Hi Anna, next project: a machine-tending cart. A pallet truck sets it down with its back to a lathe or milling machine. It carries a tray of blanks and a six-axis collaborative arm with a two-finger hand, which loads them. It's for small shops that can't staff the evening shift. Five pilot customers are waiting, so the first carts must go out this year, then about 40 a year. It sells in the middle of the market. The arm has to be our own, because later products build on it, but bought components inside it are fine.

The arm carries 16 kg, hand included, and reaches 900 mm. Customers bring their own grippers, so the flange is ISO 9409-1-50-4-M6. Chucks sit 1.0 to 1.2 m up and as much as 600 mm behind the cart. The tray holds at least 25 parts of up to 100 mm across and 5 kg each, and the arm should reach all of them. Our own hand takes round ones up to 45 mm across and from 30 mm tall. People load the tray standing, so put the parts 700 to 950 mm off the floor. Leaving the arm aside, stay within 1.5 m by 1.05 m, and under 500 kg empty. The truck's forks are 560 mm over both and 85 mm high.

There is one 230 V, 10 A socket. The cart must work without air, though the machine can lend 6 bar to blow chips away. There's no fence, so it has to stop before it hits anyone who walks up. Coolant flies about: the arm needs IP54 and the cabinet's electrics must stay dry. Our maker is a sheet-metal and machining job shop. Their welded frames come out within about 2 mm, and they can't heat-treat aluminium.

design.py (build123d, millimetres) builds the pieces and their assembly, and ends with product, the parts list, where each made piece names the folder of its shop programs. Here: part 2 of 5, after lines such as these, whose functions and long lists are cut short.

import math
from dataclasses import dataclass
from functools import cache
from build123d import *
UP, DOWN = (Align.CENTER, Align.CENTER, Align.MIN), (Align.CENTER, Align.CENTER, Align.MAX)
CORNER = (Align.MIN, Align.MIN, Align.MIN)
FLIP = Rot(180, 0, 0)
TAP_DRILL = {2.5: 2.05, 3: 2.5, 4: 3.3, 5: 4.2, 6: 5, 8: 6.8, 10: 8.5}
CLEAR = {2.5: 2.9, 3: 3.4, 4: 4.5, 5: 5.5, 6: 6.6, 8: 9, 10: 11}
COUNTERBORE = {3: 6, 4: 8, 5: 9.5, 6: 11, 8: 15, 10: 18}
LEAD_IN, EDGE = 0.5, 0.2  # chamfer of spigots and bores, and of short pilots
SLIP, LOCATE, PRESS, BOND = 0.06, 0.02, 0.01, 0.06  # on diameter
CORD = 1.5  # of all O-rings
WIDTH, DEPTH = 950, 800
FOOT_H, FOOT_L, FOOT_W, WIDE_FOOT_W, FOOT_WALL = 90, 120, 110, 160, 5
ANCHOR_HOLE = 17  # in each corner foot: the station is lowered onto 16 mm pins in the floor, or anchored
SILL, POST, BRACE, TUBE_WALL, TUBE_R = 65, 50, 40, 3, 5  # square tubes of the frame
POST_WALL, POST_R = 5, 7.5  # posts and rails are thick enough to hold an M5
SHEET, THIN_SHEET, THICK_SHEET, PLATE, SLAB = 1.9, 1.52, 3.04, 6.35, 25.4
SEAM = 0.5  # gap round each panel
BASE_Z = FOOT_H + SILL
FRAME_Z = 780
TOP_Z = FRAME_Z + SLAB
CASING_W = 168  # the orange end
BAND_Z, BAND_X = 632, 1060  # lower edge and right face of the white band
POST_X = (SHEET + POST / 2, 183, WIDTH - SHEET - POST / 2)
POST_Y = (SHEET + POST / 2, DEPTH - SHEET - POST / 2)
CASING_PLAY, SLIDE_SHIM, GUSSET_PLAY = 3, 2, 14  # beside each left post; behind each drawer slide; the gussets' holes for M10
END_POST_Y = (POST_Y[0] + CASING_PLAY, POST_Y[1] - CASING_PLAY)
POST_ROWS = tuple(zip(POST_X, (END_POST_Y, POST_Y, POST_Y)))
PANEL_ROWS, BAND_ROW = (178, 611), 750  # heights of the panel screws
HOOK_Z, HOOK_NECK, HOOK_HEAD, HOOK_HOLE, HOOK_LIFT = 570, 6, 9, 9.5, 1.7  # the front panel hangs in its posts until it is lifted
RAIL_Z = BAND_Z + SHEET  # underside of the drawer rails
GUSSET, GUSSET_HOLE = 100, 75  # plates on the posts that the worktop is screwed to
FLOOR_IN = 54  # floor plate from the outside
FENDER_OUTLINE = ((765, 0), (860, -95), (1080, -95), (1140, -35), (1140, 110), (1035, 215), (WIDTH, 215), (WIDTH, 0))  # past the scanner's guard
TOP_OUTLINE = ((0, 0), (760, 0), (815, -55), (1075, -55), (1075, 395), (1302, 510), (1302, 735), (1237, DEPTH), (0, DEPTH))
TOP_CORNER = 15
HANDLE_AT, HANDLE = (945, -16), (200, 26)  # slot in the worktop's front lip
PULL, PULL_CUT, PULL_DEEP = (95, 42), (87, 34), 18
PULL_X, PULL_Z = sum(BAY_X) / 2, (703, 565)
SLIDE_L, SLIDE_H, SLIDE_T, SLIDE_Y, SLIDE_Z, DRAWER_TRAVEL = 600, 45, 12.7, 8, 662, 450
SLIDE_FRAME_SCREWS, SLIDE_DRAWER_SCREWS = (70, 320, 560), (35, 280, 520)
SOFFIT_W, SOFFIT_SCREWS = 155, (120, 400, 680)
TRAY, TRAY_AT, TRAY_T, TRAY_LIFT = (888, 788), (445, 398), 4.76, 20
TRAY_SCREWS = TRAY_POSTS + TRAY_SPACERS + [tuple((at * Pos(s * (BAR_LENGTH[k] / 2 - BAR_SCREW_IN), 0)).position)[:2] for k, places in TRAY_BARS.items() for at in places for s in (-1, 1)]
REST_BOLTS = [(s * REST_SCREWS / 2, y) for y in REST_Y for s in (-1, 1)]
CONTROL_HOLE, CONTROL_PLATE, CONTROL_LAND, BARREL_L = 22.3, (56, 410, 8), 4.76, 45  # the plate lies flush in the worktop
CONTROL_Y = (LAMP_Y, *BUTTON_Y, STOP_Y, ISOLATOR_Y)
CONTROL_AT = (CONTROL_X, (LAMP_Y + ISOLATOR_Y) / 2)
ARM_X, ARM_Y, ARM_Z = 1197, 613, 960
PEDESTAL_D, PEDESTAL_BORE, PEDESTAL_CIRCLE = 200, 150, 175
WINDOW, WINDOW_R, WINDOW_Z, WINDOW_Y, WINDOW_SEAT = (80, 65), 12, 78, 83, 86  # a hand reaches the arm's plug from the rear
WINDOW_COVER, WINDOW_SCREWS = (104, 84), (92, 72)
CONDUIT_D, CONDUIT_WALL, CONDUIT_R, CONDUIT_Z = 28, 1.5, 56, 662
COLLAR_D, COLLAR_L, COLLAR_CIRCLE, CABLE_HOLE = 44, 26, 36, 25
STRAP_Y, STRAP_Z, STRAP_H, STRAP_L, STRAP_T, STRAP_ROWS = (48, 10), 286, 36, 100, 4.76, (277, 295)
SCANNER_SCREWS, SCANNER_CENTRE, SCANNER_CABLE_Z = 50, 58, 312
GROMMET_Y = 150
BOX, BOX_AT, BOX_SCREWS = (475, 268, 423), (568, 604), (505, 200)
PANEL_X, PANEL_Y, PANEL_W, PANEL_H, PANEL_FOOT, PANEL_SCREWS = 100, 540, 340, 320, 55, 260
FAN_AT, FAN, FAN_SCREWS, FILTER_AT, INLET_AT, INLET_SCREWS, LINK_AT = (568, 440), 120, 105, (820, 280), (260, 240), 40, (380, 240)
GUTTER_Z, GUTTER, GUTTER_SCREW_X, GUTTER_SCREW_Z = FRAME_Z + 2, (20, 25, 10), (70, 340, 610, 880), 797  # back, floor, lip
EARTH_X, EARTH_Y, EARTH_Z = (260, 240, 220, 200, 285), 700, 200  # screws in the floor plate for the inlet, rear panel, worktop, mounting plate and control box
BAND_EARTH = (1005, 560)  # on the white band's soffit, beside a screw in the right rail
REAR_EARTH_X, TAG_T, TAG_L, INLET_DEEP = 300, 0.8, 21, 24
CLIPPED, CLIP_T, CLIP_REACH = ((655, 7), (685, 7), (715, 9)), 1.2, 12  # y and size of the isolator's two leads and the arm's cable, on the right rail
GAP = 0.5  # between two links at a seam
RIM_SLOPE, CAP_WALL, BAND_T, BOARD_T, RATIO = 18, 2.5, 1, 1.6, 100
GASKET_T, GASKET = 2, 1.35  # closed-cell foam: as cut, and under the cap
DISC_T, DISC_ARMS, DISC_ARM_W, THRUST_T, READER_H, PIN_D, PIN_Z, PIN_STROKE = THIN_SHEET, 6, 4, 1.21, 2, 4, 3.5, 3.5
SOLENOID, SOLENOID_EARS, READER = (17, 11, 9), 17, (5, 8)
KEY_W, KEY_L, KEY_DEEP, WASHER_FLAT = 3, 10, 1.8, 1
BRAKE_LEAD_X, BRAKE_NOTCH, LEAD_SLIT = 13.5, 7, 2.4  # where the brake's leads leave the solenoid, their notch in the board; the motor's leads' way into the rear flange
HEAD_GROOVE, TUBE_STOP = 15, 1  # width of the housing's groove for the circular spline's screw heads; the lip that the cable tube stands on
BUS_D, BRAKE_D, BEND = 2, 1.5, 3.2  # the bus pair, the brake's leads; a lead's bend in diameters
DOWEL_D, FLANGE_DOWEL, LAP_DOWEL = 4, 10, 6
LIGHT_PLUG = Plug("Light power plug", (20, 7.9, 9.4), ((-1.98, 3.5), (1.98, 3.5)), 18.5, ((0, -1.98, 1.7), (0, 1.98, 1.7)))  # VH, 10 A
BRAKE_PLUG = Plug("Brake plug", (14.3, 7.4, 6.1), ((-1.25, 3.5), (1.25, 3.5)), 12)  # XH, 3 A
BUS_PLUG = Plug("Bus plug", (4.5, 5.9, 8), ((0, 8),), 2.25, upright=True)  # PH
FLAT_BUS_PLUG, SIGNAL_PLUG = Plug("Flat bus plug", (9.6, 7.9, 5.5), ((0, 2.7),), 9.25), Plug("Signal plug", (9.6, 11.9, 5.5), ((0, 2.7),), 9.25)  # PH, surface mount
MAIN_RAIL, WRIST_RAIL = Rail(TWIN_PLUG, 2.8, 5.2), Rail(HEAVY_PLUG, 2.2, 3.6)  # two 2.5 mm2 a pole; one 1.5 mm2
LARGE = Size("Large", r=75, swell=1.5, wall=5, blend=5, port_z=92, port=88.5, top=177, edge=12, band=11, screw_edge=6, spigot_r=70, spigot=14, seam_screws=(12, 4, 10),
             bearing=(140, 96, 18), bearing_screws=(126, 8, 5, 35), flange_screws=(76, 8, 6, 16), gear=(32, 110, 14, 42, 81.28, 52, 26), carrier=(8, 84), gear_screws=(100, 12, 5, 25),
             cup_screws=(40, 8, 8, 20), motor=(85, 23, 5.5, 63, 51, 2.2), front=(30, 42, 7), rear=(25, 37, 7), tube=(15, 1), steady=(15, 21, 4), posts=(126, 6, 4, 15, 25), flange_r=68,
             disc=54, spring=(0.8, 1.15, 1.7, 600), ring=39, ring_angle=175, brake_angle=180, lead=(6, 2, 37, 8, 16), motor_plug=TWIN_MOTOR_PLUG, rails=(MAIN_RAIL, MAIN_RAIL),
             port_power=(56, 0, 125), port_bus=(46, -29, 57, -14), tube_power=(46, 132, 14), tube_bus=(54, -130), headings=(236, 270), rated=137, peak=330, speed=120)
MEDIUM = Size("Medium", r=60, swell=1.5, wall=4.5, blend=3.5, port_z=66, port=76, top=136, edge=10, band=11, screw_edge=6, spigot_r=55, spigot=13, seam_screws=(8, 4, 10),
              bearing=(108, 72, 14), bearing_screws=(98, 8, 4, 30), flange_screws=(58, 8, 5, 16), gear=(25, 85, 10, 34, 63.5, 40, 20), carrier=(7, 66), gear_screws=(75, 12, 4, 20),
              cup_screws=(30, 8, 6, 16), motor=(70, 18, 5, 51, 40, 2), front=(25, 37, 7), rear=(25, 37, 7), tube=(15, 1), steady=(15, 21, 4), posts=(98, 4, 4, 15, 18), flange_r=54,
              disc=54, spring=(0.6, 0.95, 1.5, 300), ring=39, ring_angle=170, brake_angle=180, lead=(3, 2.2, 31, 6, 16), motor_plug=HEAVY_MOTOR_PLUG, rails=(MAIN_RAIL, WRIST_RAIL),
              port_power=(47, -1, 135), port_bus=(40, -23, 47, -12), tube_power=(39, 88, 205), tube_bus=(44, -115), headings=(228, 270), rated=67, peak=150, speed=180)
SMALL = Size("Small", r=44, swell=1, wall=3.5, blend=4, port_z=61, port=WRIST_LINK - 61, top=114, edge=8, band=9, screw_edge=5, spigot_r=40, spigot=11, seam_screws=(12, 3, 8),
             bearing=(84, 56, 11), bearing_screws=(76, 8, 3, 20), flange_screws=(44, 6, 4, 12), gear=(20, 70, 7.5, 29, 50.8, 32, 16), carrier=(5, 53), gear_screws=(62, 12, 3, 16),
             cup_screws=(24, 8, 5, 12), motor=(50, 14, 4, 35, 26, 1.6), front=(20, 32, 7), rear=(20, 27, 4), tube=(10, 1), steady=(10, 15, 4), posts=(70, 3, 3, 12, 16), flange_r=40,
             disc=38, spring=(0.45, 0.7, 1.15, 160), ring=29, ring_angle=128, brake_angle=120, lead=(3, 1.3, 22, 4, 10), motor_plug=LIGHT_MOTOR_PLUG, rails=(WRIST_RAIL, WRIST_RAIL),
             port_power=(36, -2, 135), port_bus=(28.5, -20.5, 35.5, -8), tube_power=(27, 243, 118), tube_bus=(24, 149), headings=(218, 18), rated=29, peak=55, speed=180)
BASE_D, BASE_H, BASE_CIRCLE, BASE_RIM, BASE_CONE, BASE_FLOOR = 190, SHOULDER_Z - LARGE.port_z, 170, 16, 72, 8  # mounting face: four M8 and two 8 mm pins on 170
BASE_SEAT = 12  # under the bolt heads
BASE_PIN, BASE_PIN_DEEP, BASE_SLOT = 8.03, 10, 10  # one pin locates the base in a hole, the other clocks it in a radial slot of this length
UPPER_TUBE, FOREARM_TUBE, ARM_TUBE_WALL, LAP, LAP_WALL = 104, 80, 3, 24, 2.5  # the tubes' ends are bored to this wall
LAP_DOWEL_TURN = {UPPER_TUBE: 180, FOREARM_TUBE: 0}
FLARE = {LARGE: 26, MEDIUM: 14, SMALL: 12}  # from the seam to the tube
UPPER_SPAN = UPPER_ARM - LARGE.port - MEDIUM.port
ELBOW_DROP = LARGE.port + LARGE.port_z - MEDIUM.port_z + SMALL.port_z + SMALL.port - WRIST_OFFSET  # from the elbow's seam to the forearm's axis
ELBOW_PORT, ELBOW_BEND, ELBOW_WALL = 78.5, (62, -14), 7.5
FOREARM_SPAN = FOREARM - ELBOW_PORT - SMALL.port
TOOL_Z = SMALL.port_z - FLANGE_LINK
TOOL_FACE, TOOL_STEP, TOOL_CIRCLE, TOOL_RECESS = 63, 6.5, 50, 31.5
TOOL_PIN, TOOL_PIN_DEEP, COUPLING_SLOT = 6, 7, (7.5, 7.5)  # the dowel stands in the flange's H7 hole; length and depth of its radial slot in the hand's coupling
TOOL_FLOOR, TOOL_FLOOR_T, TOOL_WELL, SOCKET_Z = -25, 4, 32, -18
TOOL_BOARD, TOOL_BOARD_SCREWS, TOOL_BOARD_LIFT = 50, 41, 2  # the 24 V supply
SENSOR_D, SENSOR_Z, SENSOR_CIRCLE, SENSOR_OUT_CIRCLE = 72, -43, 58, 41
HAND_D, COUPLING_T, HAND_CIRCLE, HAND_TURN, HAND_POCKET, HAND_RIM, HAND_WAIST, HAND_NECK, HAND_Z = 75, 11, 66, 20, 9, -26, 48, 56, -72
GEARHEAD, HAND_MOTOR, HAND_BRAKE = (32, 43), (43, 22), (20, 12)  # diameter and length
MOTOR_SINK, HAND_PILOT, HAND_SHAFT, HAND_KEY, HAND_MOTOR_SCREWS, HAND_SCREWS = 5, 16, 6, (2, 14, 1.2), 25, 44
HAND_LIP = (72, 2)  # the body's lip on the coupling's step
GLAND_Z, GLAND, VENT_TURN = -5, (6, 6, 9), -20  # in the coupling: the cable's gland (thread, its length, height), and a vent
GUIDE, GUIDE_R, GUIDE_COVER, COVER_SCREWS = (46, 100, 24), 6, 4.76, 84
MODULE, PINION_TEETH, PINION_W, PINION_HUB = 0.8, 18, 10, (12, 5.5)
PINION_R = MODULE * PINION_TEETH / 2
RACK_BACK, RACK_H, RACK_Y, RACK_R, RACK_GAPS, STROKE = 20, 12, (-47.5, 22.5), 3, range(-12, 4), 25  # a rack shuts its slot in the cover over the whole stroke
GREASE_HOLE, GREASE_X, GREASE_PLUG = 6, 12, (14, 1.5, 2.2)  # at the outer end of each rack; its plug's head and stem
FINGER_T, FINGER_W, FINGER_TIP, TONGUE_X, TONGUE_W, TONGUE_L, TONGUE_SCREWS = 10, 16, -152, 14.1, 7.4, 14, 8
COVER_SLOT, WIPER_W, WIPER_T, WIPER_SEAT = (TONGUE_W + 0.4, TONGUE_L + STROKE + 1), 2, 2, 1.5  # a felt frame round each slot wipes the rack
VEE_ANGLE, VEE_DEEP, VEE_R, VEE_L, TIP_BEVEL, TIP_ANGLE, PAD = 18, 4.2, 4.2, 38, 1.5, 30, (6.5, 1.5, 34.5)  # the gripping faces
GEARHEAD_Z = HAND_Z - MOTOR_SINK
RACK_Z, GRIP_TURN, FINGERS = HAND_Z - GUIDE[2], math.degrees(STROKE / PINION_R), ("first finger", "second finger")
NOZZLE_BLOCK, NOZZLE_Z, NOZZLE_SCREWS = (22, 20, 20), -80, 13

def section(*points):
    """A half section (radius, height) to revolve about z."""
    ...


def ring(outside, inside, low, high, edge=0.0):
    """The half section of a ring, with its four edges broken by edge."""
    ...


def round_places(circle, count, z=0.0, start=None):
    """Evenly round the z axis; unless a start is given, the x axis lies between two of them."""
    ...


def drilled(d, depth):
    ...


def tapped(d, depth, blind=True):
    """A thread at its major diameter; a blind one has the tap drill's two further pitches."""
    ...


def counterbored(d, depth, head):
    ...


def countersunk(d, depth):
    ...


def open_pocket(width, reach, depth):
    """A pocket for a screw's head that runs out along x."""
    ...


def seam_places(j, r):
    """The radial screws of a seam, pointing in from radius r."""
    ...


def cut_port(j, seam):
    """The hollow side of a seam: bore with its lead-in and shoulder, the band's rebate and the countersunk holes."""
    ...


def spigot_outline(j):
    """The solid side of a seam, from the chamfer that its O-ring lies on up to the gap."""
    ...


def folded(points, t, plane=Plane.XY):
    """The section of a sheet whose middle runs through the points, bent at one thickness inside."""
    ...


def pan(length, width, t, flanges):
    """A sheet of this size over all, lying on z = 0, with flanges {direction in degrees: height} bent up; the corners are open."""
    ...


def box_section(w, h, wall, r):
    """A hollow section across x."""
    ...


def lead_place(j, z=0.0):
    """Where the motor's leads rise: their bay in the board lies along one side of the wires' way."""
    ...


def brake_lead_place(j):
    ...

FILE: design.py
@cache
def make_brake_disc(j):
    """The pin catches its arms. It is only clamped between two washers, and slips at 3.6, 1.8 or 0.8 N m, a little over the joint's peak torque:
    so it brakes an arm that loses power at speed, and a hard pull moves the arm off someone."""
    with BuildPart() as disc:
        with BuildSketch() as star:
            Circle(j.thrust / 2)
            with PolarLocations(j.disc / 4, DISC_ARMS, 180 / DISC_ARMS):
                Rectangle(j.disc / 2, DISC_ARM_W)
            Circle(j.disc / 2, mode=Mode.INTERSECT)
            fillet(star.vertices().filter_by(lambda v: abs(math.hypot(v.X, v.Y) - j.thrust / 2) < 0.01 and abs(v.Y) > 0.01), 1.5)
            Circle(j.rear[0] / 2 + 0.15, mode=Mode.SUBTRACT)
        extrude(amount=DISC_T)
    return disc.part


@cache
def make_thrust_washer(j):
    """The flat on the rotor shaft drives it."""
    with BuildPart() as washer:
        with BuildSketch():
            Circle(j.thrust / 2)
            Circle(j.rear[0] / 2 + 0.1, mode=Mode.SUBTRACT)
            with Locations((j.rear[0] / 2 - WASHER_FLAT + 0.1, 0)):
                Rectangle(2, j.rear[0] / 2, align=(Align.MIN, Align.CENTER))
        extrude(amount=THRUST_T)
    return washer.part


@cache
def make_solenoid():
    """Drawn with power on: the coil holds the pin back against the spring inside it."""
    length, width, height = SOLENOID
    with BuildPart() as solenoid:
        Box(length, width, height, align=(Align.MIN, Align.CENTER, Align.MIN))
        with BuildSketch():
            with Locations((length / 2, 0)):
                SlotCenterToCenter(SOLENOID_EARS, 6, rotation=90)
        extrude(amount=2.2)
        with Locations(*[(length / 2, s * SOLENOID_EARS / 2, 2.2) for s in (-1, 1)]):
            drilled(CLEAR[2.5], 2.2)
        with Locations(Pos(0, 0, PIN_Z) * Rot(0, -90, 0)):
            drilled(PIN_D + 0.1, length)
        with Locations(Pos(3, 0, PIN_Z) * Rot(0, -90, 0)):
            drilled(5.6, 7 + PIN_STROKE)
    return solenoid.part


@cache
def make_brake_pin():
    with BuildPart() as pin:
        revolve(section((0, -10 - PIN_STROKE), (2.75, -10 - PIN_STROKE), (2.75, -3 - PIN_STROKE), (PIN_D / 2, -3 - PIN_STROKE), (PIN_D / 2, 0.7), (PIN_D / 2 - 0.3, 1), (0, 1)), Axis.Z)
    return pin.part


def pin_holes(headers):
    """Cuts the holes of these (plug, mouth) into a board's sketch."""
    for plug, mouth in headers:
        for x, y, d in plug.holes:
            with Locations((mouth * Pos(plug.pins + x, y)).position):
                Circle(d / 2, mode=Mode.SUBTRACT)


def board_notch(at, width):
    """A round-ended notch that runs out along x; leads lie in it, so the board comes off without them."""
    with Locations(at):
        SlotCenterPoint((25, 0), (0, 0), width, mode=Mode.SUBTRACT)


@cache
def make_board(j):
    with BuildPart() as board:
        with BuildSketch():
            Circle(j.flange_r)
            with Locations((j.flat_x, 0)):
                Rectangle(j.r, j.notch, align=(Align.MIN, Align.CENTER), mode=Mode.SUBTRACT)
            board_notch(lead_place(j), j.lead[4])
            board_notch(brake_lead_place(j), BRAKE_NOTCH)
            fillet(vertices().filter_by(lambda v: abs(v.X - j.flat_x) < 0.01 and abs(v.Y - j.notch / 2) < 0.01), 4)
            Circle(j.tube[0] / 2 + 2, mode=Mode.SUBTRACT)
            with Locations(*round_places(*j.posts[:2])):
                Circle(j.posts[2] / 2 + 0.15, mode=Mode.SUBTRACT)
            pin_holes(plugs(j).values())
        extrude(amount=BOARD_T)
    return board.part


def plug_reach(d):
    """From where a lead rises to the mouth of its plug."""
    return BEND * d + 0.5


def plugs(j):
    """Each plug of a board, and where its mouth lies on the board's top face."""
    port, tube = j.rails
    ahead = lambda at, heading, reach: Pos(at.position) * Rot(0, 0, heading) * Pos(reach, 0)
    polar = lambda r, angle: Rot(0, 0, angle) * Pos(r, 0)
    return {"port power": (port.plug, ahead(Pos(*j.port_power[:2]), j.port_power[2], plug_reach(port.wire))),
            "tube power": (tube.plug, ahead(polar(*j.tube_power[:2]), j.tube_power[2], plug_reach(tube.wire))),
            "port bus": (BUS_PLUG, Pos(*j.port_bus[:2]) * Pos(-BUS_PLUG.pins, 0)), "tube bus": (BUS_PLUG, polar(*j.tube_bus) * Pos(-BUS_PLUG.pins, 0)),
            "motor": (j.motor_plug, ahead(lead_place(j), j.headings[0], 10) * Pos(0, 2 * (j is SMALL))),  # there it stands aside for the encoder ring
            "brake": (BRAKE_PLUG, ahead(brake_lead_place(j), j.headings[1], plug_reach(BRAKE_D) + 1))}


def reader_at(j):
    return (-(j.ring / 2 - 2.5), 0)


@cache
def make_reader():
    with BuildPart() as reader:
        Box(*READER, READER_H, align=UP)
    return reader.part


@cache
def make_cable_plate(j):
    """Keeps the wires' loops off the turning rings."""
    circle, count, d = j.posts[:3]
    with BuildPart() as plate:
        with BuildSketch():
            Circle(j.tube_power[0] - 9)
            with Locations(*round_places(circle / 2, count)):
                SlotCenterToCenter(circle / 2, 2 * d + 2)
            Circle(j.tube[0] / 2 + 2.5 * j.rails[1].wire, mode=Mode.SUBTRACT)
            with Locations(*round_places(circle, count)):
                Circle(CLEAR[d] / 2, mode=Mode.SUBTRACT)
        extrude(amount=THIN_SHEET)
    return plate.part


# ---------------------------------------------------------------- links
def base_bolts(z):
    return round_places(BASE_CIRCLE, 4, z)


def base_pins(z):
    return round_places(BASE_CIRCLE, 2, z, 0)


def base_slot():
    with BuildSketch(Plane(base_pins(0)[1])) as slot:
        SlotOverall(BASE_SLOT, BASE_PIN)
    return slot.sketch


@cache
def make_arm_base():
    j = LARGE
    with BuildPart() as base:
        revolve(section((10, 0), (BASE_D / 2 - 1, 0), (BASE_D / 2, 1), (BASE_D / 2, BASE_RIM), (j.r, BASE_CONE), (j.r, BASE_H - GAP), (j.spigot_r - 4, BASE_H - GAP),
                        (j.spigot_r - 4, BASE_FLOOR), (10, BASE_FLOOR)), Axis.Z)  # M20 x 1.5 for the arm's socket
        cut_port(j, Pos(0, 0, BASE_H))
        with Locations(*base_bolts(BASE_CONE)):
            drilled(8.5, BASE_CONE)
            open_pocket(COUNTERBORE[8], 12, BASE_CONE - BASE_SEAT)
        with Locations(base_pins(0)[0] * FLIP):
            drilled(BASE_PIN, BASE_PIN_DEEP)
        extrude(base_slot(), amount=BASE_PIN_DEEP, mode=Mode.SUBTRACT)
    return base.part


def tube_of(j):
    return FOREARM_TUBE if j is SMALL else UPPER_TUBE


def lap_dowel(r, z):
    """Clocks a collar in its tube while the glue cures; on the far side."""
    return Pos(0, 0, z) * Rot(0, 0, LAP_DOWEL_TURN[2 * r]) * Pos(r, 0) * Rot(0, 90, 0)


@cache
def make_collar(j):
    """The flared end of an arm tube: a seam's spigot on one side, a bonded lap on the other."""
    r, flare = tube_of(j) / 2, FLARE[j]
    lap, mouth = r - LAP_WALL - 0.1, j.spigot_r - 1.75 * j.seam_screws[1]
    with BuildPart() as collar:
        revolve(section((mouth, -GAP - j.spigot), *spigot_outline(j)[:2], (j.spigot_r - SLIP / 2, 0), (j.r, 0), (j.r, 4), (r, flare), (lap, flare), (lap, flare + LAP - 1),
                        (lap - 0.6, flare + LAP), (lap - 4, flare + LAP), (lap - 4, flare - 2), (mouth, 0)), Axis.Z)
        with Locations(*seam_places(j, j.spigot_r)):
            tapped(j.seam_screws[1], j.spigot_r - mouth + 1, blind=False)
        with Locations(lap_dowel(r, flare + LAP / 2)):
            drilled(DOWEL_D - 2 * PRESS, 2 * LAP_DOWEL)
    return collar.part


@cache
def make_arm_tube(outside, length):
    with BuildPart() as tube:
        revolve(ring(outside, outside - 2 * ARM_TUBE_WALL, 0, length), Axis.Z)
        with Locations(FLIP, Pos(0, 0, length)):
            drilled(outside - 2 * LAP_WALL, LAP + 1)
        with Locations(*[lap_dowel(outside / 2, z) for z in (LAP / 2, length - LAP / 2)]):
            drilled(DOWEL_D - 2 * PRESS, LAP_DOWEL)
    return tube.part


UPPER_TUBE_L, FOREARM_TUBE_L = UPPER_SPAN - FLARE[LARGE] - FLARE[MEDIUM], FOREARM_SPAN - 2 * FLARE[SMALL]
ELBOW_SEAM = Location(Plane((ELBOW_PORT, 0, -ELBOW_DROP), x_dir=(0, 0, -1), z_dir=(1, 0, 0)))


@cache
def elbow_body(wall=0.0, past=0.0):
    """A bend that narrows from the elbow joint to the forearm; wall gives the room inside, past lengthens both ends."""
    x, z = ELBOW_BEND
    with BuildPart() as body:
        for k in range(5):
            c, s = math.cos(k * math.pi / 8), math.sin(k * math.pi / 8)
            far = Vector(x - (x + MEDIUM.r) * c, 0, z - (z + ELBOW_DROP + SMALL.r) * s)
            near = Vector(x - (x - MEDIUM.r) * c, 0, z - (z + ELBOW_DROP - SMALL.r) * s)
            across = (far - near).normalized()
            with BuildSketch(Plane((far + near) / 2, x_dir=across, z_dir=across.cross(Vector(0, 1, 0)))):
                Circle((far - near).length / 2 - wall)
        loft()
        with Locations((0, 0, z)):
            Cylinder(MEDIUM.r - wall, past - GAP - z, align=UP, rotation=(0, 0, 180))
        with BuildSketch(Plane((x, 0, -ELBOW_DROP), x_dir=(0, 0, -1), z_dir=(1, 0, 0))):
            Circle(SMALL.r - wall)
        extrude(amount=ELBOW_PORT - GAP - x + past)
    return body.part


@cache
def make_elbow():
    with BuildPart() as elbow:
        add(elbow_body())
        add(elbow_body(ELBOW_WALL, 20), mode=Mode.SUBTRACT)
        cut_port(MEDIUM, Pos())
        cut_port(SMALL, ELBOW_SEAM)
    return elbow.part


SOCKET_PLACE = Pos(-SMALL.r, 0, SOCKET_Z) * Rot(0, -90, 0)
SENSOR_TOP, TOOL_BOARD_Z = TOOL_FLOOR - TOOL_FLOOR_T, TOOL_FLOOR + TOOL_BOARD_LIFT
TOOL_PLUGS = {"power": (LIGHT_PLUG, Pos(13, 10.2) * Rot(0, 0, 180)), "bus": (FLAT_BUS_PLUG, Pos(6, 19.5) * Rot(0, 0, 180)),
              "sensor": (SIGNAL_PLUG, Pos(-1, -12.5)), "socket": (SIGNAL_PLUG, Pos(-22, 0))}  # on the tool board, and their mouths
SENSOR_LEAD, SENSOR_NOTCH = (-8, -12.5), 5
LEAD_SLEEVE, SLEEVE_Z = (SMALL.tube[0] - 2 * SMALL.tube[1] + 0.2, 10), TUBE_STOP + 2 - GAP - SMALL.spigot
TOOL_SEAL, TOOL_SEAL_Z = 75, TOOL_Z + TOOL_STEP + 3  # a soft O-ring closes the gap that the force sensor needs round the flange


@cache
def make_tool_housing():
    j, skirt = SMALL, TOOL_Z + TOOL_STEP
    with BuildPart() as housing:
        revolve(section((j.spigot_r - 3, -GAP), (j.spigot_r - 3, TOOL_FLOOR), (TOOL_WELL / 2, TOOL_FLOOR), (TOOL_WELL / 2, SENSOR_TOP), (SENSOR_D / 2 + SLIP / 2, SENSOR_TOP), (SENSOR_D / 2 + SLIP / 2, SENSOR_TOP - 3),
                        (j.spigot_r - 1, SENSOR_TOP - 5), (j.spigot_r - 1, skirt + 1), (j.spigot_r - 0.5, skirt), (j.r - 1, skirt), (j.r, skirt + 1), (j.r, -GAP)), Axis.Z)
        cut_port(j, Pos())
        with Locations(*round_places(SENSOR_CIRCLE, 4, TOOL_FLOOR)):
            drilled(CLEAR[4], TOOL_FLOOR_T)
        with Locations(*tool_board_screws(TOOL_FLOOR)):
            tapped(3, TOOL_FLOOR_T, blind=False)
        with Locations(SOCKET_PLACE):
            tapped(8, j.r - j.spigot_r + 4, blind=False)
    return housing.part


def tool_board_screws(z):
    return round_places(TOOL_BOARD_SCREWS, 2, z, 135)


@cache
def make_tool_board():
    with BuildPart() as board:
        with BuildSketch():
            Circle(TOOL_BOARD / 2)
            with Locations(*tool_board_screws(0)):
                Circle(CLEAR[3] / 2, mode=Mode.SUBTRACT)
            board_notch(Pos(*SENSOR_LEAD) * Rot(0, 0, 240), SENSOR_NOTCH)
            pin_holes(TOOL_PLUGS.values())
        extrude(amount=BOARD_T)
    return board.part


@cache
def make_lead_sleeve():
    """Slit to each hole, and pressed into the last cable tube: that closes the holes by a quarter, so the leads twist in the tube and never at the tool board's plugs."""
    with BuildPart() as sleeve:
        Cylinder(LEAD_SLEEVE[0] / 2, LEAD_SLEEVE[1], align=UP)
        chamfer(sleeve.edges().filter_by(GeomType.CIRCLE), 0.3)
        for lane, d in zip(WRIST_RAIL.lanes, WRIST_RAIL.sizes):
            with Locations(lane + Vector(0, 0, LEAD_SLEEVE[1])):
                drilled(d, LEAD_SLEEVE[1])
    return sleeve.part


def sensor_threads():
    return [(4, round_places(SENSOR_CIRCLE, 4, SENSOR_TOP), 7), (3, [at * FLIP for at in round_places(SENSOR_OUT_CIRCLE, 8, SENSOR_Z)], 7)]


@cache
def make_sensor():
    with BuildPart() as sensor:
        with Locations((0, 0, SENSOR_TOP)):
            Cylinder(SENSOR_D / 2, SENSOR_TOP - SENSOR_Z, align=DOWN)
        chamfer(sensor.edges().filter_by(GeomType.CIRCLE), LEAD_IN)
        for d, places, depth in sensor_threads():
            with Locations(*places):
                drilled(d, depth)
    return sensor.part


def tool_bolts(z):
    return [at * FLIP for at in round_places(TOOL_CIRCLE, 4, z)]


def tool_pin(z):
    return Pos(0, TOOL_CIRCLE / 2, z)


def coupling_slot():
    with BuildSketch(Plane(tool_pin(0))) as slot:
        SlotOverall(COUPLING_SLOT[0], TOOL_PIN + SLIP / 2, rotation=90)
    return slot.sketch


@cache
def make_tool_flange():
    lip, skirt = SMALL.spigot_r - 1.5, TOOL_Z + TOOL_STEP
    with BuildPart() as flange:
        revolve(section((0, TOOL_Z + 6), (TOOL_RECESS / 2, TOOL_Z + 6), (TOOL_RECESS / 2, TOOL_Z + LEAD_IN), (TOOL_RECESS / 2 + LEAD_IN, TOOL_Z), (TOOL_FACE / 2 - LEAD_IN, TOOL_Z),
                        (TOOL_FACE / 2, TOOL_Z + LEAD_IN), (TOOL_FACE / 2, skirt), (lip, skirt), (lip, SENSOR_Z + 2), (SENSOR_D / 2 + SLIP / 2, SENSOR_Z + 2), (SENSOR_D / 2 + SLIP / 2, SENSOR_Z), (0, SENSOR_Z)), Axis.Z)
        revolve(ring(2 * lip + 1, 2 * (lip + 0.5 - 0.8 * CORD), TOOL_SEAL_Z - 1, TOOL_SEAL_Z + 1), Axis.Z, mode=Mode.SUBTRACT)
        with Locations(*tool_bolts(TOOL_Z)):
            tapped(6, SENSOR_Z - TOOL_Z, blind=False)
        with Locations(tool_pin(TOOL_Z) * FLIP):
            drilled(TOOL_PIN, TOOL_PIN_DEEP)
        with Locations(*[at * FLIP for at in round_places(SENSOR_OUT_CIRCLE, 8, TOOL_Z)]):
            counterbored(3, SENSOR_Z - TOOL_Z, 6)
    return flange.part


@cache
def make_tool_socket():
    with BuildPart() as socket:
        Cylinder(4, 9, align=DOWN)
        Cylinder(5, 2, align=UP)
        Cylinder(4, 8, align=UP)
    return socket.part


@cache
def make_tool_plug():
    """The hand's angled plug in its moulded guard; z leaves the socket, -x runs toward the hand."""
    with BuildPart() as plug:
        with BuildSketch(Plane.XY.offset(2)):
            with Locations((-10, 0)):
                RectangleRounded(44, 20, 5)
        extrude(amount=12)
        chamfer(plug.edges().group_by(Axis.Z)[-1], 2)
        with Locations((0, 0, 8)):
            drilled(8, 6)
    return plug.part


# ---------------------------------------------------------------- hand
GLAND_PLACE, VENT_PLACE = (Rot(0, 0, turn) * Pos(HAND_D / 2, 0, GLAND_Z) * Rot(0, 90, 0) for turn in (180, VENT_TURN))
COUPLING_BORE, COUPLING_ROOF = HAND_BRAKE[0] + 6, 0.5


@cache
def make_coupling():
    """Roofs the motor's room: only the cable's gland and a membrane vent lead in."""
    r, pilot, bore, step, step_z = HAND_D / 2, (TOOL_RECESS - SLIP) / 2, COUPLING_BORE / 2, (HAND_LIP[0] - SLIP) / 2, HAND_LIP[1] - COUPLING_T
    with BuildPart() as coupling:
        revolve(section((0, 3), (pilot - LEAD_IN, 3), (pilot, 3 - LEAD_IN), (pilot, 0), (r - 1, 0), (r, -1), (r, step_z), (step, step_z), (step, EDGE - COUPLING_T),
                        (step - EDGE, -COUPLING_T), (bore, -COUPLING_T), (bore, COUPLING_ROOF), (0, COUPLING_ROOF)), Axis.Z)
        with Locations(*tool_bolts(-COUPLING_T)):
            counterbored(6, COUPLING_T, 6.5)
        extrude(coupling_slot(), amount=-COUPLING_SLOT[1], mode=Mode.SUBTRACT)
        with Locations(*[at * FLIP for at in round_places(HAND_CIRCLE, 4, -COUPLING_T, HAND_TURN)]):
            tapped(4, COUPLING_T, blind=False)
        for at, d in ((GLAND_PLACE, GLAND[0]), (VENT_PLACE, 5)):
            with Locations(at):
                drilled(d, GLAND[1] + 1.5)
                drilled(TAP_DRILL[d], r - bore + 1)
    return coupling.part


@cache
def make_hand_gasket():
    """Drawn as cut; the body squeezes it by a third before its lip meets the coupling."""
    with BuildPart() as gasket:
        with BuildSketch():
            Circle(HAND_LIP[0] / 2 - 0.3)
            Circle(HAND_MOTOR[0] / 2 + 1, mode=Mode.SUBTRACT)
            with Locations(*round_places(HAND_CIRCLE, 4, 0, HAND_TURN)):
                SlotCenterPoint((5, 0), (0, 0), CLEAR[4], mode=Mode.SUBTRACT)
        extrude(amount=GASKET_T)
    return gasket.part


@cache
def make_gland():
    d, length, height = GLAND
    with BuildPart() as gland:
        with BuildSketch():
            RegularPolygon(4, 6, major_radius=False, rotation=30)
        extrude(amount=height - 3)
        revolve(section((0, -length), (d / 2, -length), (d / 2, 0), (3.8, 0), (3.8, height - 2), (2.5, height), (0, height)), Axis.Z)
        Hole(1.5, depth=height)
    return gland.part


@cache
def make_vent():
    with BuildPart() as vent:
        with BuildSketch():
            RegularPolygon(3.5, 6, major_radius=False, rotation=30)
        extrude(amount=2.5)
        Cylinder(2.5, 4, align=DOWN)
    return vent.part


@cache
def make_hand_body():
    r, bore, room, waist, neck = HAND_D / 2, GEARHEAD[0] / 2 + 0.15, HAND_MOTOR[0] / 2 + 0.5, HAND_WAIST / 2, HAND_NECK / 2
    lip, lip_z, face, floor, seal = HAND_LIP[0] / 2, HAND_LIP[1] - COUPLING_T, -COUPLING_T - GASKET, GEARHEAD_Z + GEARHEAD[1] - 0.5, GEARHEAD[0] / 2 + 0.8 * CORD
    with BuildPart() as body:
        with BuildSketch(Plane.XZ):
            with BuildLine():
                Polyline((neck, HAND_Z + 4), (neck, HAND_Z), (seal, HAND_Z), (seal, HAND_Z + 2), (bore, HAND_Z + 2),  # the seat of the gearhead's O-ring
                         (bore, floor), (room, floor), (room, face), (lip, face), (lip, lip_z), (r, lip_z), (r, HAND_RIM))
                RadiusArc((r, HAND_RIM), (waist, HAND_RIM - 26), -(26 ** 2 + (r - waist) ** 2) / (2 * (r - waist)))
                RadiusArc((waist, HAND_RIM - 26), (neck, HAND_Z + 4), -(16 ** 2 + (neck - waist) ** 2) / (2 * (neck - waist)))
            make_face()
        revolve(axis=Axis.Z)
        with Locations(*[at * FLIP for at in round_places(HAND_CIRCLE, 4, HAND_RIM - 16, HAND_TURN)]):
            drilled(CLEAR[4], face - HAND_RIM + 16)
            open_pocket(HAND_POCKET, 8, 19)
        with Locations(*[Pos(0, s * HAND_SCREWS / 2, HAND_Z) * FLIP for s in (-1, 1)]):
            tapped(4, 8)
    return body.part


def hand_motor_threads():
    return [(3, [Pos(0, s * HAND_MOTOR_SCREWS / 2, GEARHEAD_Z) * FLIP for s in (-1, 1)], 7)]


@cache
def make_hand_motor():
    """Gearhead, flat motor with its driver, and brake."""
    (gear, gear_l), (flat, flat_l), (brake, brake_l), z = GEARHEAD, HAND_MOTOR, HAND_BRAKE, GEARHEAD_Z
    bore, top = HAND_SHAFT / 2 + 0.05, z + gear_l + flat_l
    with BuildPart() as motor:
        revolve(section((0, z + 10), (bore, z + 10), (bore, z - 2), (HAND_PILOT / 2, z - 2), (HAND_PILOT / 2, z), (gear / 2 - 0.3, z), (gear / 2, z + 0.3), (gear / 2, z + gear_l), (flat / 2, z + gear_l),
                        (flat / 2, top), (brake / 2, top), (brake / 2, top + brake_l), (0, top + brake_l)), Axis.Z)
        for d, places, depth in hand_motor_threads():
            with Locations(*places):
                drilled(d, depth)
    return motor.part


PINION_Z = RACK_Z + 1
HAND_KEY_PLACE = Location(Plane((HAND_SHAFT / 2 - HAND_KEY[2], 0, PINION_Z + 1 + HAND_KEY[1] / 2), x_dir=(0, 0, 1), z_dir=(1, 0, 0)))


@cache
def make_hand_shaft():
    with BuildPart() as shaft:
        with Locations((0, 0, PINION_Z)):
            Cylinder(HAND_SHAFT / 2, GEARHEAD_Z + 9.9 - PINION_Z, align=UP)
        with BuildSketch(Plane(HAND_KEY_PLACE)):
            SlotOverall(HAND_KEY[1], HAND_KEY[0])
        extrude(amount=HAND_KEY[0], mode=Mode.SUBTRACT)
    return shaft.part


PINION_SCREW = Pos(-PINION_HUB[0] / 2, 0, PINION_Z + PINION_W + PINION_HUB[1] / 2) * Rot(0, -90, 0)  # only keeps it on the shaft: the key drives
PINION_KEYWAY = HAND_SHAFT / 2 + 1  # DIN 6885


@cache
def make_pinion():
    base, tip, root = PINION_R * math.cos(math.radians(20)), PINION_R + MODULE, PINION_R - 1.25 * MODULE

    def flank(r, side):
        roll = math.acos(min(base / r, 1))
        angle = side * (math.pi / (2 * PINION_TEETH) - 0.005 + math.tan(math.radians(20)) - math.radians(20) - math.tan(roll) + roll)
        return (r * math.cos(angle), r * math.sin(angle))

    with BuildSketch() as tooth:
        with BuildLine():
            for side in (-1, 1):
                ThreePointArc(flank(base, side), flank((base + tip) / 2, side), flank(tip, side))
            Line(flank(tip, -1), flank(tip, 1))
            Polyline(flank(base, -1), flank(root - 0.3, -1), flank(root - 0.3, 1), flank(base, 1))
        make_face()
    with BuildPart() as pinion:
        with BuildSketch(Plane.XY.offset(PINION_Z)):
            Circle(root)
            with PolarLocations(0, PINION_TEETH):
                add(tooth.sketch)
        extrude(amount=PINION_W)
        with Locations((0, 0, PINION_Z + PINION_W)):
            Cylinder(PINION_HUB[0] / 2, PINION_HUB[1], align=UP)
        Hole((HAND_SHAFT + LOCATE) / 2, depth=-2 * RACK_Z)
        with Locations((0, 0, PINION_Z)):
            Box(PINION_KEYWAY, HAND_KEY[0], PINION_W + PINION_HUB[1], align=(Align.MIN, Align.CENTER, Align.MIN), mode=Mode.SUBTRACT)
        with Locations(PINION_SCREW):
            tapped(3, PINION_HUB[0] / 2, blind=False)
    return pinion.part


FINGER_Y, TONGUE_Y = -STROKE - FINGER_T, -STROKE / 2  # of an open finger: its back, and the middle of its tongue
FINGER_L = TONGUE_Y + TONGUE_L / 2 - FINGER_Y


def tongue_screws(z):
    return [Pos(TONGUE_X, TONGUE_Y + s * TONGUE_SCREWS / 2, z) * FLIP for s in (-1, 1)]


def rack_outline():
    face = PINION_R - MODULE
    with BuildSketch(Plane.XY.offset(RACK_Z)) as outline:
        with Locations(((face + RACK_BACK) / 2, sum(RACK_Y) / 2)):
            RectangleRounded(RACK_BACK - face, RACK_Y[1] - RACK_Y[0], RACK_R)
    return outline.sketch


@cache
def make_rack():
    """The rack on the +x side, open."""
    pitch, face, lean = math.pi * MODULE, PINION_R - MODULE, math.tan(math.radians(20))
    with BuildPart() as rack:
        extrude(rack_outline(), amount=RACK_H - 0.1)
        wide, narrow = pitch / 4 + 0.03 + MODULE * lean, pitch / 4 + 0.03 - 1.25 * MODULE * lean
        with BuildSketch(Plane.XY.offset(RACK_Z)):
            with Locations(*[(0, k * pitch) for k in RACK_GAPS]):
                Polygon((face, -wide), (face + 2.25 * MODULE, -narrow), (face + 2.25 * MODULE, narrow), (face, wide), align=None)
        extrude(amount=RACK_H, mode=Mode.SUBTRACT)
        with Locations(*tongue_screws(RACK_Z)):
            tapped(3, RACK_H, blind=False)
    return rack.part


def nozzle_screws(x):
    return [Pos(x, s * NOZZLE_SCREWS / 2, NOZZLE_Z) * Rot(0, 90, 0) for s in (-1, 1)]


RACK_WAY = (PINION_R - MODULE - 0.1, RACK_BACK + 0.05, 1 - 2 * RACK_Y[0])  # from, to across; length


GREASE_PLACES = [Rot(0, 0, turn) * Pos(GREASE_X, -GUIDE[1] / 2, RACK_Z + RACK_H / 2) * Rot(90, 0, 0) for turn in (0, 180)]


def cover_screws(pitch, z):
    return [Pos(0, s * pitch / 2, z) * FLIP for s in (-1, 1)]


@cache
def make_guide():
    near, far, length = RACK_WAY
    with BuildPart() as guide:
        with BuildSketch(Plane.XY.offset(RACK_Z)):
            RectangleRounded(*GUIDE[:2], GUIDE_R)
        extrude(amount=GUIDE[2])
        with Locations(Pos(0, 0, RACK_Z) * FLIP):
            drilled(2 * (PINION_R + MODULE) + 1, GUIDE[2])
        with Locations((0, 0, HAND_Z)):
            drilled(GEARHEAD[0] + SLIP / 2, MOTOR_SINK)
        with BuildSketch(Plane.XY.offset(RACK_Z)):
            with GridLocations(near + far, 0, 2, 1):
                RectangleRounded(far - near, length, 2.5)
        extrude(amount=RACK_H, mode=Mode.SUBTRACT)
        with Locations(*[Pos(0, s * HAND_MOTOR_SCREWS / 2, RACK_Z) * FLIP for s in (-1, 1)]):
            counterbored(3, GUIDE[2], GUIDE[2] - 11)
        with Locations(*[(0, s * HAND_SCREWS / 2, HAND_Z) for s in (-1, 1)]):
            drilled(CLEAR[4], GUIDE[2])
        with Locations(*cover_screws(COVER_SCREWS, RACK_Z)):
            tapped(4, 7)
        with Locations(*nozzle_screws(GUIDE[0] / 2)):
            tapped(3, 9)
        with Locations(*GREASE_PLACES):
            drilled(GREASE_HOLE, (GUIDE[1] - length) / 2)
    return guide.part

@cache
def make_grease_plug():
    head, height, stem = GREASE_PLUG
    with BuildPart() as plug:
        Cylinder(head / 2, height, align=UP)
        fillet(plug.edges().group_by(Axis.Z)[-1], 1)
        Cylinder(GREASE_HOLE / 2 + 0.15, stem, align=DOWN)
    return plug.part


def wiper_outline():
    with BuildSketch() as outline:
        RectangleRounded(*[size + 2 * WIPER_W for size in COVER_SLOT], 2.5)
    return outline.sketch


@cache
def make_guide_cover():
    with BuildPart() as cover:
        with BuildSketch():
            RectangleRounded(*GUIDE[:2], GUIDE_R)
            with GridLocations(2 * TONGUE_X, 0, 2, 1):
                Rectangle(*COVER_SLOT, mode=Mode.SUBTRACT)  # behind the teeth
        extrude(amount=GUIDE_COVER)
        with BuildSketch(Plane.XY.offset(GUIDE_COVER)):
            with GridLocations(2 * TONGUE_X, 0, 2, 1):
                add(wiper_outline())
        extrude(amount=-WIPER_SEAT, mode=Mode.SUBTRACT)
        with Locations(*cover_screws(HAND_SCREWS, 0), *cover_screws(COVER_SCREWS, 0)):
            countersunk(4, GUIDE_COVER)
    return cover.part


@cache
def make_wiper():
    """Oiled felt, drawn as cut; the rack squeezes it by a quarter."""
    with BuildPart() as wiper:
        with BuildSketch():
            add(wiper_outline())
            Rectangle(*COVER_SLOT, mode=Mode.SUBTRACT)
        extrude(amount=WIPER_T)
    return wiper.part


FINGER_HEAD = (-7.5, -18)  # top and underside of the finger's head, below the rack


def finger_outline():
    a, b, half, tip, (top, under) = TONGUE_X - TONGUE_W / 2, TONGUE_X + TONGUE_W / 2, FINGER_W / 2, FINGER_TIP - RACK_Z, FINGER_HEAD
    with BuildSketch(Plane.XZ) as outline:
        Polygon((a, 0), (a, top), (-half, top), (-half, tip), (half, tip), (half, under), (b, under), (b, 0), align=None)
        fillet(outline.vertices().filter_by(lambda v: math.dist((v.X, v.Y), (a, top)) < 0.01 or math.dist((v.X, v.Y), (half, under)) < 0.01), 5)
        fillet(outline.vertices().group_by(Axis.Y)[0], 2.4)
    return outline.sketch


def vee_section(z, back=0.0):
    """The vee of a finger at this height, set back by so much."""
    lean = math.radians(VEE_ANGLE)
    apex = FINGER_T - VEE_DEEP - back / math.cos(lean)
    with BuildSketch(Plane.XY.offset(z)) as vee:
        Polygon((0, apex), (FINGER_W, apex + FINGER_W * math.tan(lean)), (-FINGER_W, apex + FINGER_W * math.tan(lean)), align=None)
        fillet(vee.vertices().sort_by(Axis.Y)[0], VEE_R + back)
    return vee.sketch


@cache
def make_finger():
    """x and z as in the hand, from the rack's underside; y from the finger's back. The vee centres a round blank and keeps it straight."""
    tip = FINGER_TIP - RACK_Z
    with BuildPart() as finger:
        extrude(finger_outline(), amount=FINGER_L, dir=(0, 1, 0))
        with Locations((TONGUE_X - TONGUE_W / 2, FINGER_T, 0)):
            Box(2 * FINGER_W, FINGER_L, -tip, align=(Align.MAX, Align.MIN, Align.MAX), mode=Mode.SUBTRACT)  # an arm reaches past the other finger
        with Locations((0, FINGER_T, FINGER_HEAD[1])):
            Box(2 * TONGUE_X, FINGER_L, -tip, align=(Align.CENTER, Align.MIN, Align.MAX), mode=Mode.SUBTRACT)
        with Locations((TONGUE_X, 0, FINGER_HEAD[0])):
            Box(2 * TONGUE_X, FINGER_L - TONGUE_L, -FINGER_HEAD[0], align=(Align.CENTER, Align.MIN, Align.MIN), mode=Mode.SUBTRACT)  # the tongue stands on its end
        extrude(vee_section(tip), amount=VEE_L, mode=Mode.SUBTRACT)
        loft([vee_section(tip, TIP_BEVEL * math.tan(math.radians(TIP_ANGLE))), vee_section(tip + TIP_BEVEL)], mode=Mode.SUBTRACT)
        with Locations(*[Pos(0, -FINGER_Y) * at for at in tongue_screws(FINGER_HEAD[1])]):
            drilled(CLEAR[3], -FINGER_HEAD[1])
    return finger.part


def pad_places():
    """On the two flanks of a finger's vee."""
    return [Pos(0, FINGER_T - VEE_DEEP, FINGER_TIP - RACK_Z + TIP_BEVEL) * Rot(0, 0, s * VEE_ANGLE) * Pos(s * (PAD[0] / 2 + 1.6), 0) for s in (-1, 1)]


@cache
def make_pad():
    """Its bevel carries on that of the fingertip."""
    width, t, length = PAD
    with BuildPart() as pad:
        with BuildSketch(Plane.YZ):
            Polygon((0, 0), (t, t / math.tan(math.radians(TIP_ANGLE))), (t, length), (0, length), align=None)
        extrude(amount=width / 2, both=True)
    return pad.part


NOZZLE_IN = Pos(GUIDE[0] / 2 + 13, 0, RACK_Z + NOZZLE_BLOCK[2])
NOZZLE_OUT = Pos(GUIDE[0] / 2 + NOZZLE_BLOCK[0], 0, RACK_Z + 5) * Rot(0, 90, 0)
NOZZLE_WAYS, NOZZLE_THREAD = ((NOZZLE_IN, 16), (NOZZLE_OUT, 13)), 5.5


@cache
def make_nozzle_block():
    """Blows chips off the chuck: air comes in at the top and leaves at the side."""
    with BuildPart() as block:
        with Locations((GUIDE[0] / 2, 0, RACK_Z)):
            Box(*NOZZLE_BLOCK, align=(Align.MIN, Align.CENTER, Align.MIN))
        for at, depth in NOZZLE_WAYS:
            with Locations(at):
                drilled(5, NOZZLE_THREAD)
                drilled(TAP_DRILL[5], depth)
        with Locations(*nozzle_screws(GUIDE[0] / 2 + NOZZLE_BLOCK[0])):
            drilled(CLEAR[3], NOZZLE_BLOCK[0])
    return block.part


@cache
def make_air_fitting():
    with BuildPart() as fitting:
        revolve(section((1, -4), (2.5, -4), (2.5, 0), (5, 0), (5, 16), (3.5, 16), (3.5, 18), (5, 18), (5, 19.5), (2, 19.5), (2, 4), (1, 4)), Axis.Z)
    return fitting.part


@cache
def make_nozzle():
    with BuildPart() as nozzle:
        revolve(section((0.75, -4), (2.5, -4), (2.5, 0), (4, 0), (4, 4), (1.5, 13), (0.75, 13)), Axis.Z)
    return nozzle.part


# ---------------------------------------------------------------- cabinet frame; tubes lie along their own x
@cache
def make_foot(width, anchored=False):
    with BuildPart() as foot:
        extrude(box_section(width, FOOT_H, FOOT_WALL, 1.5 * FOOT_WALL), amount=FOOT_L / 2, both=True)
        if anchored:
            with Locations(Pos(0, 0, -FOOT_H / 2) * FLIP):
                drilled(ANCHOR_HOLE, FOOT_WALL)
    return foot.part


@cache
def make_sill(length):
    """Mitred at both ends; its -y face is the long one."""
    with BuildPart() as sill:
        extrude(box_section(SILL, SILL, TUBE_WALL, TUBE_R), amount=length / 2, both=True)
        for s in (-1, 1):
            split(bisect_by=Plane((s * (length - SILL) / 2, 0, 0), z_dir=(s, 1, 0)), keep=Keep.BOTTOM)
        with Locations(Pos(length / 4, 0, -SILL / 2) * FLIP):
            drilled(6, TUBE_WALL)  # vent
    return sill.part


@cache
def make_strut(side, length):
    with BuildPart() as strut:
        extrude(box_section(side, side, TUBE_WALL, TUBE_R), amount=length / 2, both=True)
        with Locations(Pos(0, 0, -side / 2) * FLIP):
            drilled(6, TUBE_WALL)  # vent
    return strut.part


POST_L, RAIL_L, END_BRACE_L = FRAME_Z - PLATE - BASE_Z, POST_Y[1] - POST_Y[0] - POST, END_POST_Y[1] - END_POST_Y[0] - POST


@cache
def make_post(scanner=False):
    """x is the height above the floor; the panels are screwed to its -y and +z faces."""
    with BuildPart() as post:
        extrude(Pos(BASE_Z, 0, 0) * box_section(POST, POST, POST_WALL, POST_R), amount=POST_L, dir=(1, 0, 0))
        faces = (Pos(0, -POST / 2, 0) * Rot(90, 0, 0), Pos(0, 0, POST / 2))
        with Locations(*[Pos(z, 0, 0) * face for z in (*PANEL_ROWS, BAND_ROW) for face in faces], *[Pos(z, 0, 0) * faces[0] for z in STRAP_ROWS if scanner]):
            tapped(5, POST_WALL, blind=False)
        with Locations(Pos(HOOK_Z + HOOK_LIFT, 0, 0) * faces[scanner]):
            drilled(HOOK_HOLE, POST_WALL)
    return post.part


@cache
def make_rail(side):
    """Carries a drawer slide on its -y face (side = 1) or its +y face (side = -1), and the white band from below."""
    with BuildPart() as rail:
        extrude(box_section(POST, POST, POST_WALL, POST_R), amount=RAIL_L / 2, both=True)
        with Locations(*[Pos(SLIDE_Y + y - DEPTH / 2, -side * POST / 2, SLIDE_Z - RAIL_Z - POST / 2) * Rot(side * 90, 0, 0) for y in SLIDE_FRAME_SCREWS]):
            tapped(4, POST_WALL, blind=False)
        if side < 0:
            with Locations(*[Pos(y - DEPTH / 2, 0, -POST / 2) * FLIP for y in SOFFIT_SCREWS]):
                tapped(5, POST_WALL, blind=False)
            with Locations(*[(y + CLIP_REACH - DEPTH / 2, 0, POST / 2) for y, _ in CLIPPED]):
                tapped(4, POST_WALL, blind=False)
            with Locations((BAND_EARTH[1] - DEPTH / 2, 0, POST / 2)):
                tapped(5, POST_WALL, blind=False)
    return rail.part


@cache
def make_gusset():
    with BuildPart() as gusset:
        with BuildSketch() as outline:
            Polygon((0, 0), (POST - TUBE_R, 0), (GUSSET, POST), (GUSSET, GUSSET), (POST, GUSSET), (0, POST - TUBE_R), align=None)
            fillet(outline.vertices(), TUBE_R)
            with Locations((GUSSET_HOLE, GUSSET_HOLE)):
                Circle(GUSSET_PLAY / 2, mode=Mode.SUBTRACT)
        extrude(amount=PLATE)
    return gusset.part


GUSSETS = [Pos(x, y, FRAME_Z - PLATE) * Rot(0, 0, turn) * Pos(-POST / 2, -POST / 2)
           for (x, ys), turns in zip(POST_ROWS, ((0, 270), (90, 180), (0, 270))) for y, turn in zip(ys, turns)]
BOX_BOLTS = [(BOX_AT[0] + a * BOX_SCREWS[0] / 2, BOX_AT[1] + b * BOX_SCREWS[1] / 2) for a in (-1, 1) for b in (-1, 1)]
PANEL_BOLTS = [(PANEL_X + PANEL_FOOT - 20, PANEL_Y + s * PANEL_SCREWS / 2) for s in (-1, 1)]


@cache
def make_floor():
    with BuildPart() as floor:
        with Locations((FLOOR_IN, FLOOR_IN, 0)):
            Box(WIDTH - 2 * FLOOR_IN, DEPTH - 2 * FLOOR_IN, PLATE, align=CORNER)
        with Locations(*[(x, y, PLATE) for x, y in (*BOX_BOLTS, *PANEL_BOLTS)], *[(x, EARTH_Y, PLATE) for x in EARTH_X]):
            tapped(5, PLATE, blind=False)
    return floor.part


@cache
def make_fender():
    """Keeps pallet trucks off a corner that carries a scanner."""
    with BuildPart() as fender:
        with BuildSketch() as outline:
            Polygon(*FENDER_OUTLINE, align=None)
            fillet(outline.vertices().filter_by(lambda v: v.Y < 0 or v.X > WIDTH), TOP_CORNER)
        extrude(amount=SLAB)
    return fender.part


def pedestal_bolts(z):
    return [at * FLIP for at in round_places(PEDESTAL_CIRCLE, 4, z, 22.5)]


def gutter_screws(z, out=0.0):
    return [Pos(x, DEPTH + out, GUTTER_SCREW_Z + z) * Rot(-90, 0, 0) for x in GUTTER_SCREW_X]


@cache
def make_gutter():
    """Bedded in sealant on the worktop's rear edge: it leads coolant to its open ends, past the rear panel's fan and sockets."""
    (back, floor, lip), m = GUTTER, THIN_SHEET / 2
    with BuildPart() as gutter:
        extrude(folded(((DEPTH + m, back), (DEPTH + m, m), (DEPTH + floor - m, m), (DEPTH + floor - m, lip)), THIN_SHEET, Plane.YZ), amount=WIDTH, dir=(1, 0, 0))
        with Locations(*gutter_screws(-GUTTER_Z, THIN_SHEET)):
            drilled(CLEAR[5], THIN_SHEET)
    return gutter.part


@cache
def make_worktop():
    with BuildPart() as top:
        with BuildSketch() as outline:
            Polygon(*TOP_OUTLINE, align=None)
            fillet(outline.vertices().filter_by(lambda v: v.X > 0), TOP_CORNER)
            fillet(outline.vertices().group_by(Axis.X)[0], 2 * SHEET)
            with Locations(HANDLE_AT):
                SlotOverall(*HANDLE, mode=Mode.SUBTRACT)
            with Locations(CONTROL_AT):
                RectangleRounded(*CONTROL_PLATE, mode=Mode.SUBTRACT)
        extrude(amount=SLAB)
        with Locations(*[Pos(*tuple((at * Pos(GUSSET_HOLE, GUSSET_HOLE)).position)[:2]) * FLIP for at in GUSSETS]):
            tapped(10, 18.5)
        with Locations(*[(TRAY_AT[0] + x, TRAY_AT[1] + y, SLAB) for x, y in TRAY_SCREWS + REST_BOLTS], Pos(EARTH_X[2], EARTH_Y) * FLIP, *gutter_screws(-FRAME_Z)):
            tapped(5, 12)
        with Locations(*[Pos(ARM_X, ARM_Y) * at for at in pedestal_bolts(0)]):
            countersunk(10, SLAB)
        with Locations((ARM_X, ARM_Y, SLAB)):
            drilled(CABLE_HOLE, SLAB)
            with PolarLocations(COLLAR_CIRCLE / 2, 2, 90):
                drilled(CLEAR[4], SLAB)
    return top.part


@cache
def make_control_plate():
    with BuildPart() as plate:
        with BuildSketch():
            RectangleRounded(*CONTROL_PLATE)
            with Locations(*[(0, y - CONTROL_AT[1]) for y in CONTROL_Y]):
                Circle(CONTROL_HOLE / 2, mode=Mode.SUBTRACT)
        extrude(amount=CONTROL_LAND)
    return plate.part


WINDOW_PLACE = Pos(0, WINDOW_Y, WINDOW_Z) * Rot(-90, 0, 0)


@cache
def make_pedestal():
    h, a, b = ARM_Z - TOP_Z, PEDESTAL_BORE / 2, PEDESTAL_D / 2
    with BuildPart() as pedestal:
        revolve(section((a, 0), (b - 1, 0), (b, 1), (b, h - 2), (b - 2, h), (a, h)), Axis.Z)
        with Locations(*pedestal_bolts(0)):
            tapped(10, 23)
        with Locations(*base_bolts(h)):
            tapped(8, 20)
        with Locations(*base_pins(h)):
            drilled(7.98, 14)
        with Locations(WINDOW_PLACE):
            Box(PEDESTAL_D, WINDOW_SEAT, b, align=UP, mode=Mode.SUBTRACT)
        with BuildSketch(Plane(WINDOW_PLACE)):
            RectangleRounded(*WINDOW, WINDOW_R)
        extrude(amount=-WINDOW_Y, mode=Mode.SUBTRACT)
        with Locations(WINDOW_PLACE):
            with GridLocations(*WINDOW_SCREWS, 2, 2):
                tapped(4, 8)
    return pedestal.part


@cache
def make_window_cover():
    with BuildPart() as cover:
        with BuildSketch():
            RectangleRounded(*WINDOW_COVER, 4)
            with GridLocations(*WINDOW_SCREWS, 2, 2):
                Circle(CLEAR[4] / 2, mode=Mode.SUBTRACT)
        extrude(amount=SHEET)
    return cover.part


@cache
def make_conduit():
    """From under the pedestal down and into the band; its ends stop 1 mm inside the collars."""
    with BuildPart() as conduit:
        with BuildLine(Plane.XZ) as path:
            FilletPolyline((0, FRAME_Z - CONDUIT_Z - 1), (0, 0), (BAND_X - ARM_X + 1, 0), radius=CONDUIT_R)
        with BuildSketch(Plane.XY.offset(FRAME_Z - CONDUIT_Z - 1)):
            Circle(CONDUIT_D / 2)
            Circle(CONDUIT_D / 2 - CONDUIT_WALL, mode=Mode.SUBTRACT)
        sweep(path=path.line)
    return conduit.part


@cache
def make_conduit_collar():
    r, bore = COLLAR_D / 2, CONDUIT_D / 2 + 0.06
    with BuildPart() as collar:
        revolve(section((bore, 0), (r, 0), (r, -COLLAR_L + 8), (r - 4, -COLLAR_L + 4), (r - 4, -COLLAR_L), (bore + LEAD_IN, -COLLAR_L), (bore, LEAD_IN - COLLAR_L)), Axis.Z)
        with PolarLocations(COLLAR_CIRCLE / 2, 2, 90):
            tapped(4, 12)
    return collar.part


# ---------------------------------------------------------------- panels
CASING_SCREWS = [Pos(0, y, z) * Rot(0, -90, 0) for y in END_POST_Y for z in (PANEL_ROWS[0], BAND_ROW)]


@cache
def make_casing():
    """The orange end, folded round the left posts."""
    m = SHEET / 2
    with BuildPart() as casing:
        extrude(folded(((CASING_W, m), (m, m), (m, DEPTH - m), (CASING_W, DEPTH - m)), SHEET, Plane.XY.offset(BASE_Z + SEAM)), amount=FRAME_Z - BASE_Z - 2 * SEAM, dir=(0, 0, 1))
        with Locations(SCANNER_CORNERS[1] * on_side(GROMMET_Y, SCANNER_CABLE_Z)):
            drilled(12, SHEET)
        with Locations(*CASING_SCREWS, *[SCANNER_CORNERS[1] * on_side(POST_Y[0], z) for z in STRAP_ROWS]):
            drilled(CLEAR[5], SHEET)
    return casing.part


def panel_blank(left, right, low, high, screws):
    """A flat panel with its screw holes, in the cabinet's own widths and heights."""
    with Locations((left, low)):
        Rectangle(right - left, high - low, align=(Align.MIN, Align.MIN))
    with Locations(*screws):
        Circle(CLEAR[5] / 2, mode=Mode.SUBTRACT)


def vent_slots(at):
    with Locations(at):
        with GridLocations(0, 11, 1, 8):
            SlotOverall(88, 6, mode=Mode.SUBTRACT)


PANEL_SCREWS_X = [(x, z) for x in POST_X[1:] for z in PANEL_ROWS]
PANEL_SCREWS_Y = [(y, z) for y in POST_Y for z in PANEL_ROWS]
BAND_SCREWS = [(x, BAND_ROW) for x in POST_X[1:]]


@cache
def make_front_panel():
    with BuildPart() as panel:
        with BuildSketch():
            panel_blank(CASING_W + 1, WIDTH, BASE_Z + SEAM, BAND_Z - 2, PANEL_SCREWS_X)
            with Locations((PULL_X, PULL_Z[1])):
                Rectangle(*PULL_CUT, mode=Mode.SUBTRACT)
        extrude(amount=SHEET)
    return panel.part


@cache
def make_hook():
    """Stud-welded to the back of the front panel; its head catches behind the post's wall."""
    neck = POST_WALL + 1
    with BuildPart() as hook:
        revolve(section((0, 0), (HOOK_NECK / 2, 0), (HOOK_NECK / 2, neck), (HOOK_HEAD / 2, neck), (HOOK_HEAD / 2, neck + 1), (HOOK_NECK / 2, neck + 2.5), (0, neck + 2.5)), Axis.Z)
    return hook.part


@cache
def make_side_panel():
    with BuildPart() as panel:
        with BuildSketch():
            panel_blank(SHEET + SEAM, DEPTH - SHEET - SEAM, BASE_Z + SEAM, BAND_Z - SEAM, PANEL_SCREWS_Y + [(POST_Y[0], z) for z in STRAP_ROWS])
            with Locations((GROMMET_Y, SCANNER_CABLE_Z)):
                Circle(6, mode=Mode.SUBTRACT)
        extrude(amount=SHEET)
    return panel.part


@cache
def make_rear_panel():
    """Fan, filter, mains inlet and the machine's socket."""
    with BuildPart() as panel:
        with BuildSketch():
            panel_blank(CASING_W + 1, WIDTH, BASE_Z + SEAM, BAND_Z - SEAM, PANEL_SCREWS_X)
            vent_slots(FAN_AT)
            vent_slots(FILTER_AT)
            with Locations(FAN_AT, FILTER_AT):
                with GridLocations(FAN_SCREWS, FAN_SCREWS, 2, 2):
                    Circle(CLEAR[4] / 2, mode=Mode.SUBTRACT)
            with Locations(INLET_AT):
                inlet_cutout()
            with Locations((REAR_EARTH_X, EARTH_Z)):
                Circle(CLEAR[5] / 2, mode=Mode.SUBTRACT)
            with Locations(LINK_AT):
                Circle(8.1, mode=Mode.SUBTRACT)
        extrude(amount=SHEET)
    return panel.part


@cache
def make_rear_band():
    with BuildPart() as band:
        with BuildSketch():
            panel_blank(CASING_W + 1, WIDTH, BAND_Z, FRAME_Z - SEAM, BAND_SCREWS)
        extrude(amount=SHEET)
    return band.part


BAND_H, BAND_FRONT = FRAME_Z - SEAM - BAND_Z, SHEET + SEAM
BAND_PLACE = Location(Plane((BAND_X, (DEPTH + BAND_FRONT) / 2, BAND_Z + BAND_H / 2), x_dir=(0, -1, 0), z_dir=(-1, 0, 0)))


@cache
def make_side_band():
    """The white box under the controls: its right face lies on z = 0, with two returns and a soffit."""
    into = BAND_PLACE.inverse()
    with BuildPart() as band:
        pan(DEPTH - BAND_FRONT, BAND_H, SHEET, {0: BAND_X - WIDTH - SEAM, 180: BAND_X - WIDTH - SEAM, 270: SOFFIT_W})
        with Locations(*[into * Pos(POST_X[2], y, BAND_Z) for y in POST_Y]):
            Box(POST + 3, POST + 3, 20, mode=Mode.SUBTRACT)
        with Locations(*[into * Pos(POST_X[2], y, RAIL_Z) for y in SOFFIT_SCREWS]):
            drilled(CLEAR[5] + 1, SHEET)
        with Locations(into * Pos(*BAND_EARTH, RAIL_Z)):
            drilled(CLEAR[5], SHEET)
        with Locations(into * Pos(BAND_X, ARM_Y, CONDUIT_Z) * Rot(0, 90, 0)):
            drilled(CABLE_HOLE, SHEET)
            with PolarLocations(COLLAR_CIRCLE / 2, 2, 90):
                drilled(CLEAR[4], SHEET)
    return band.part
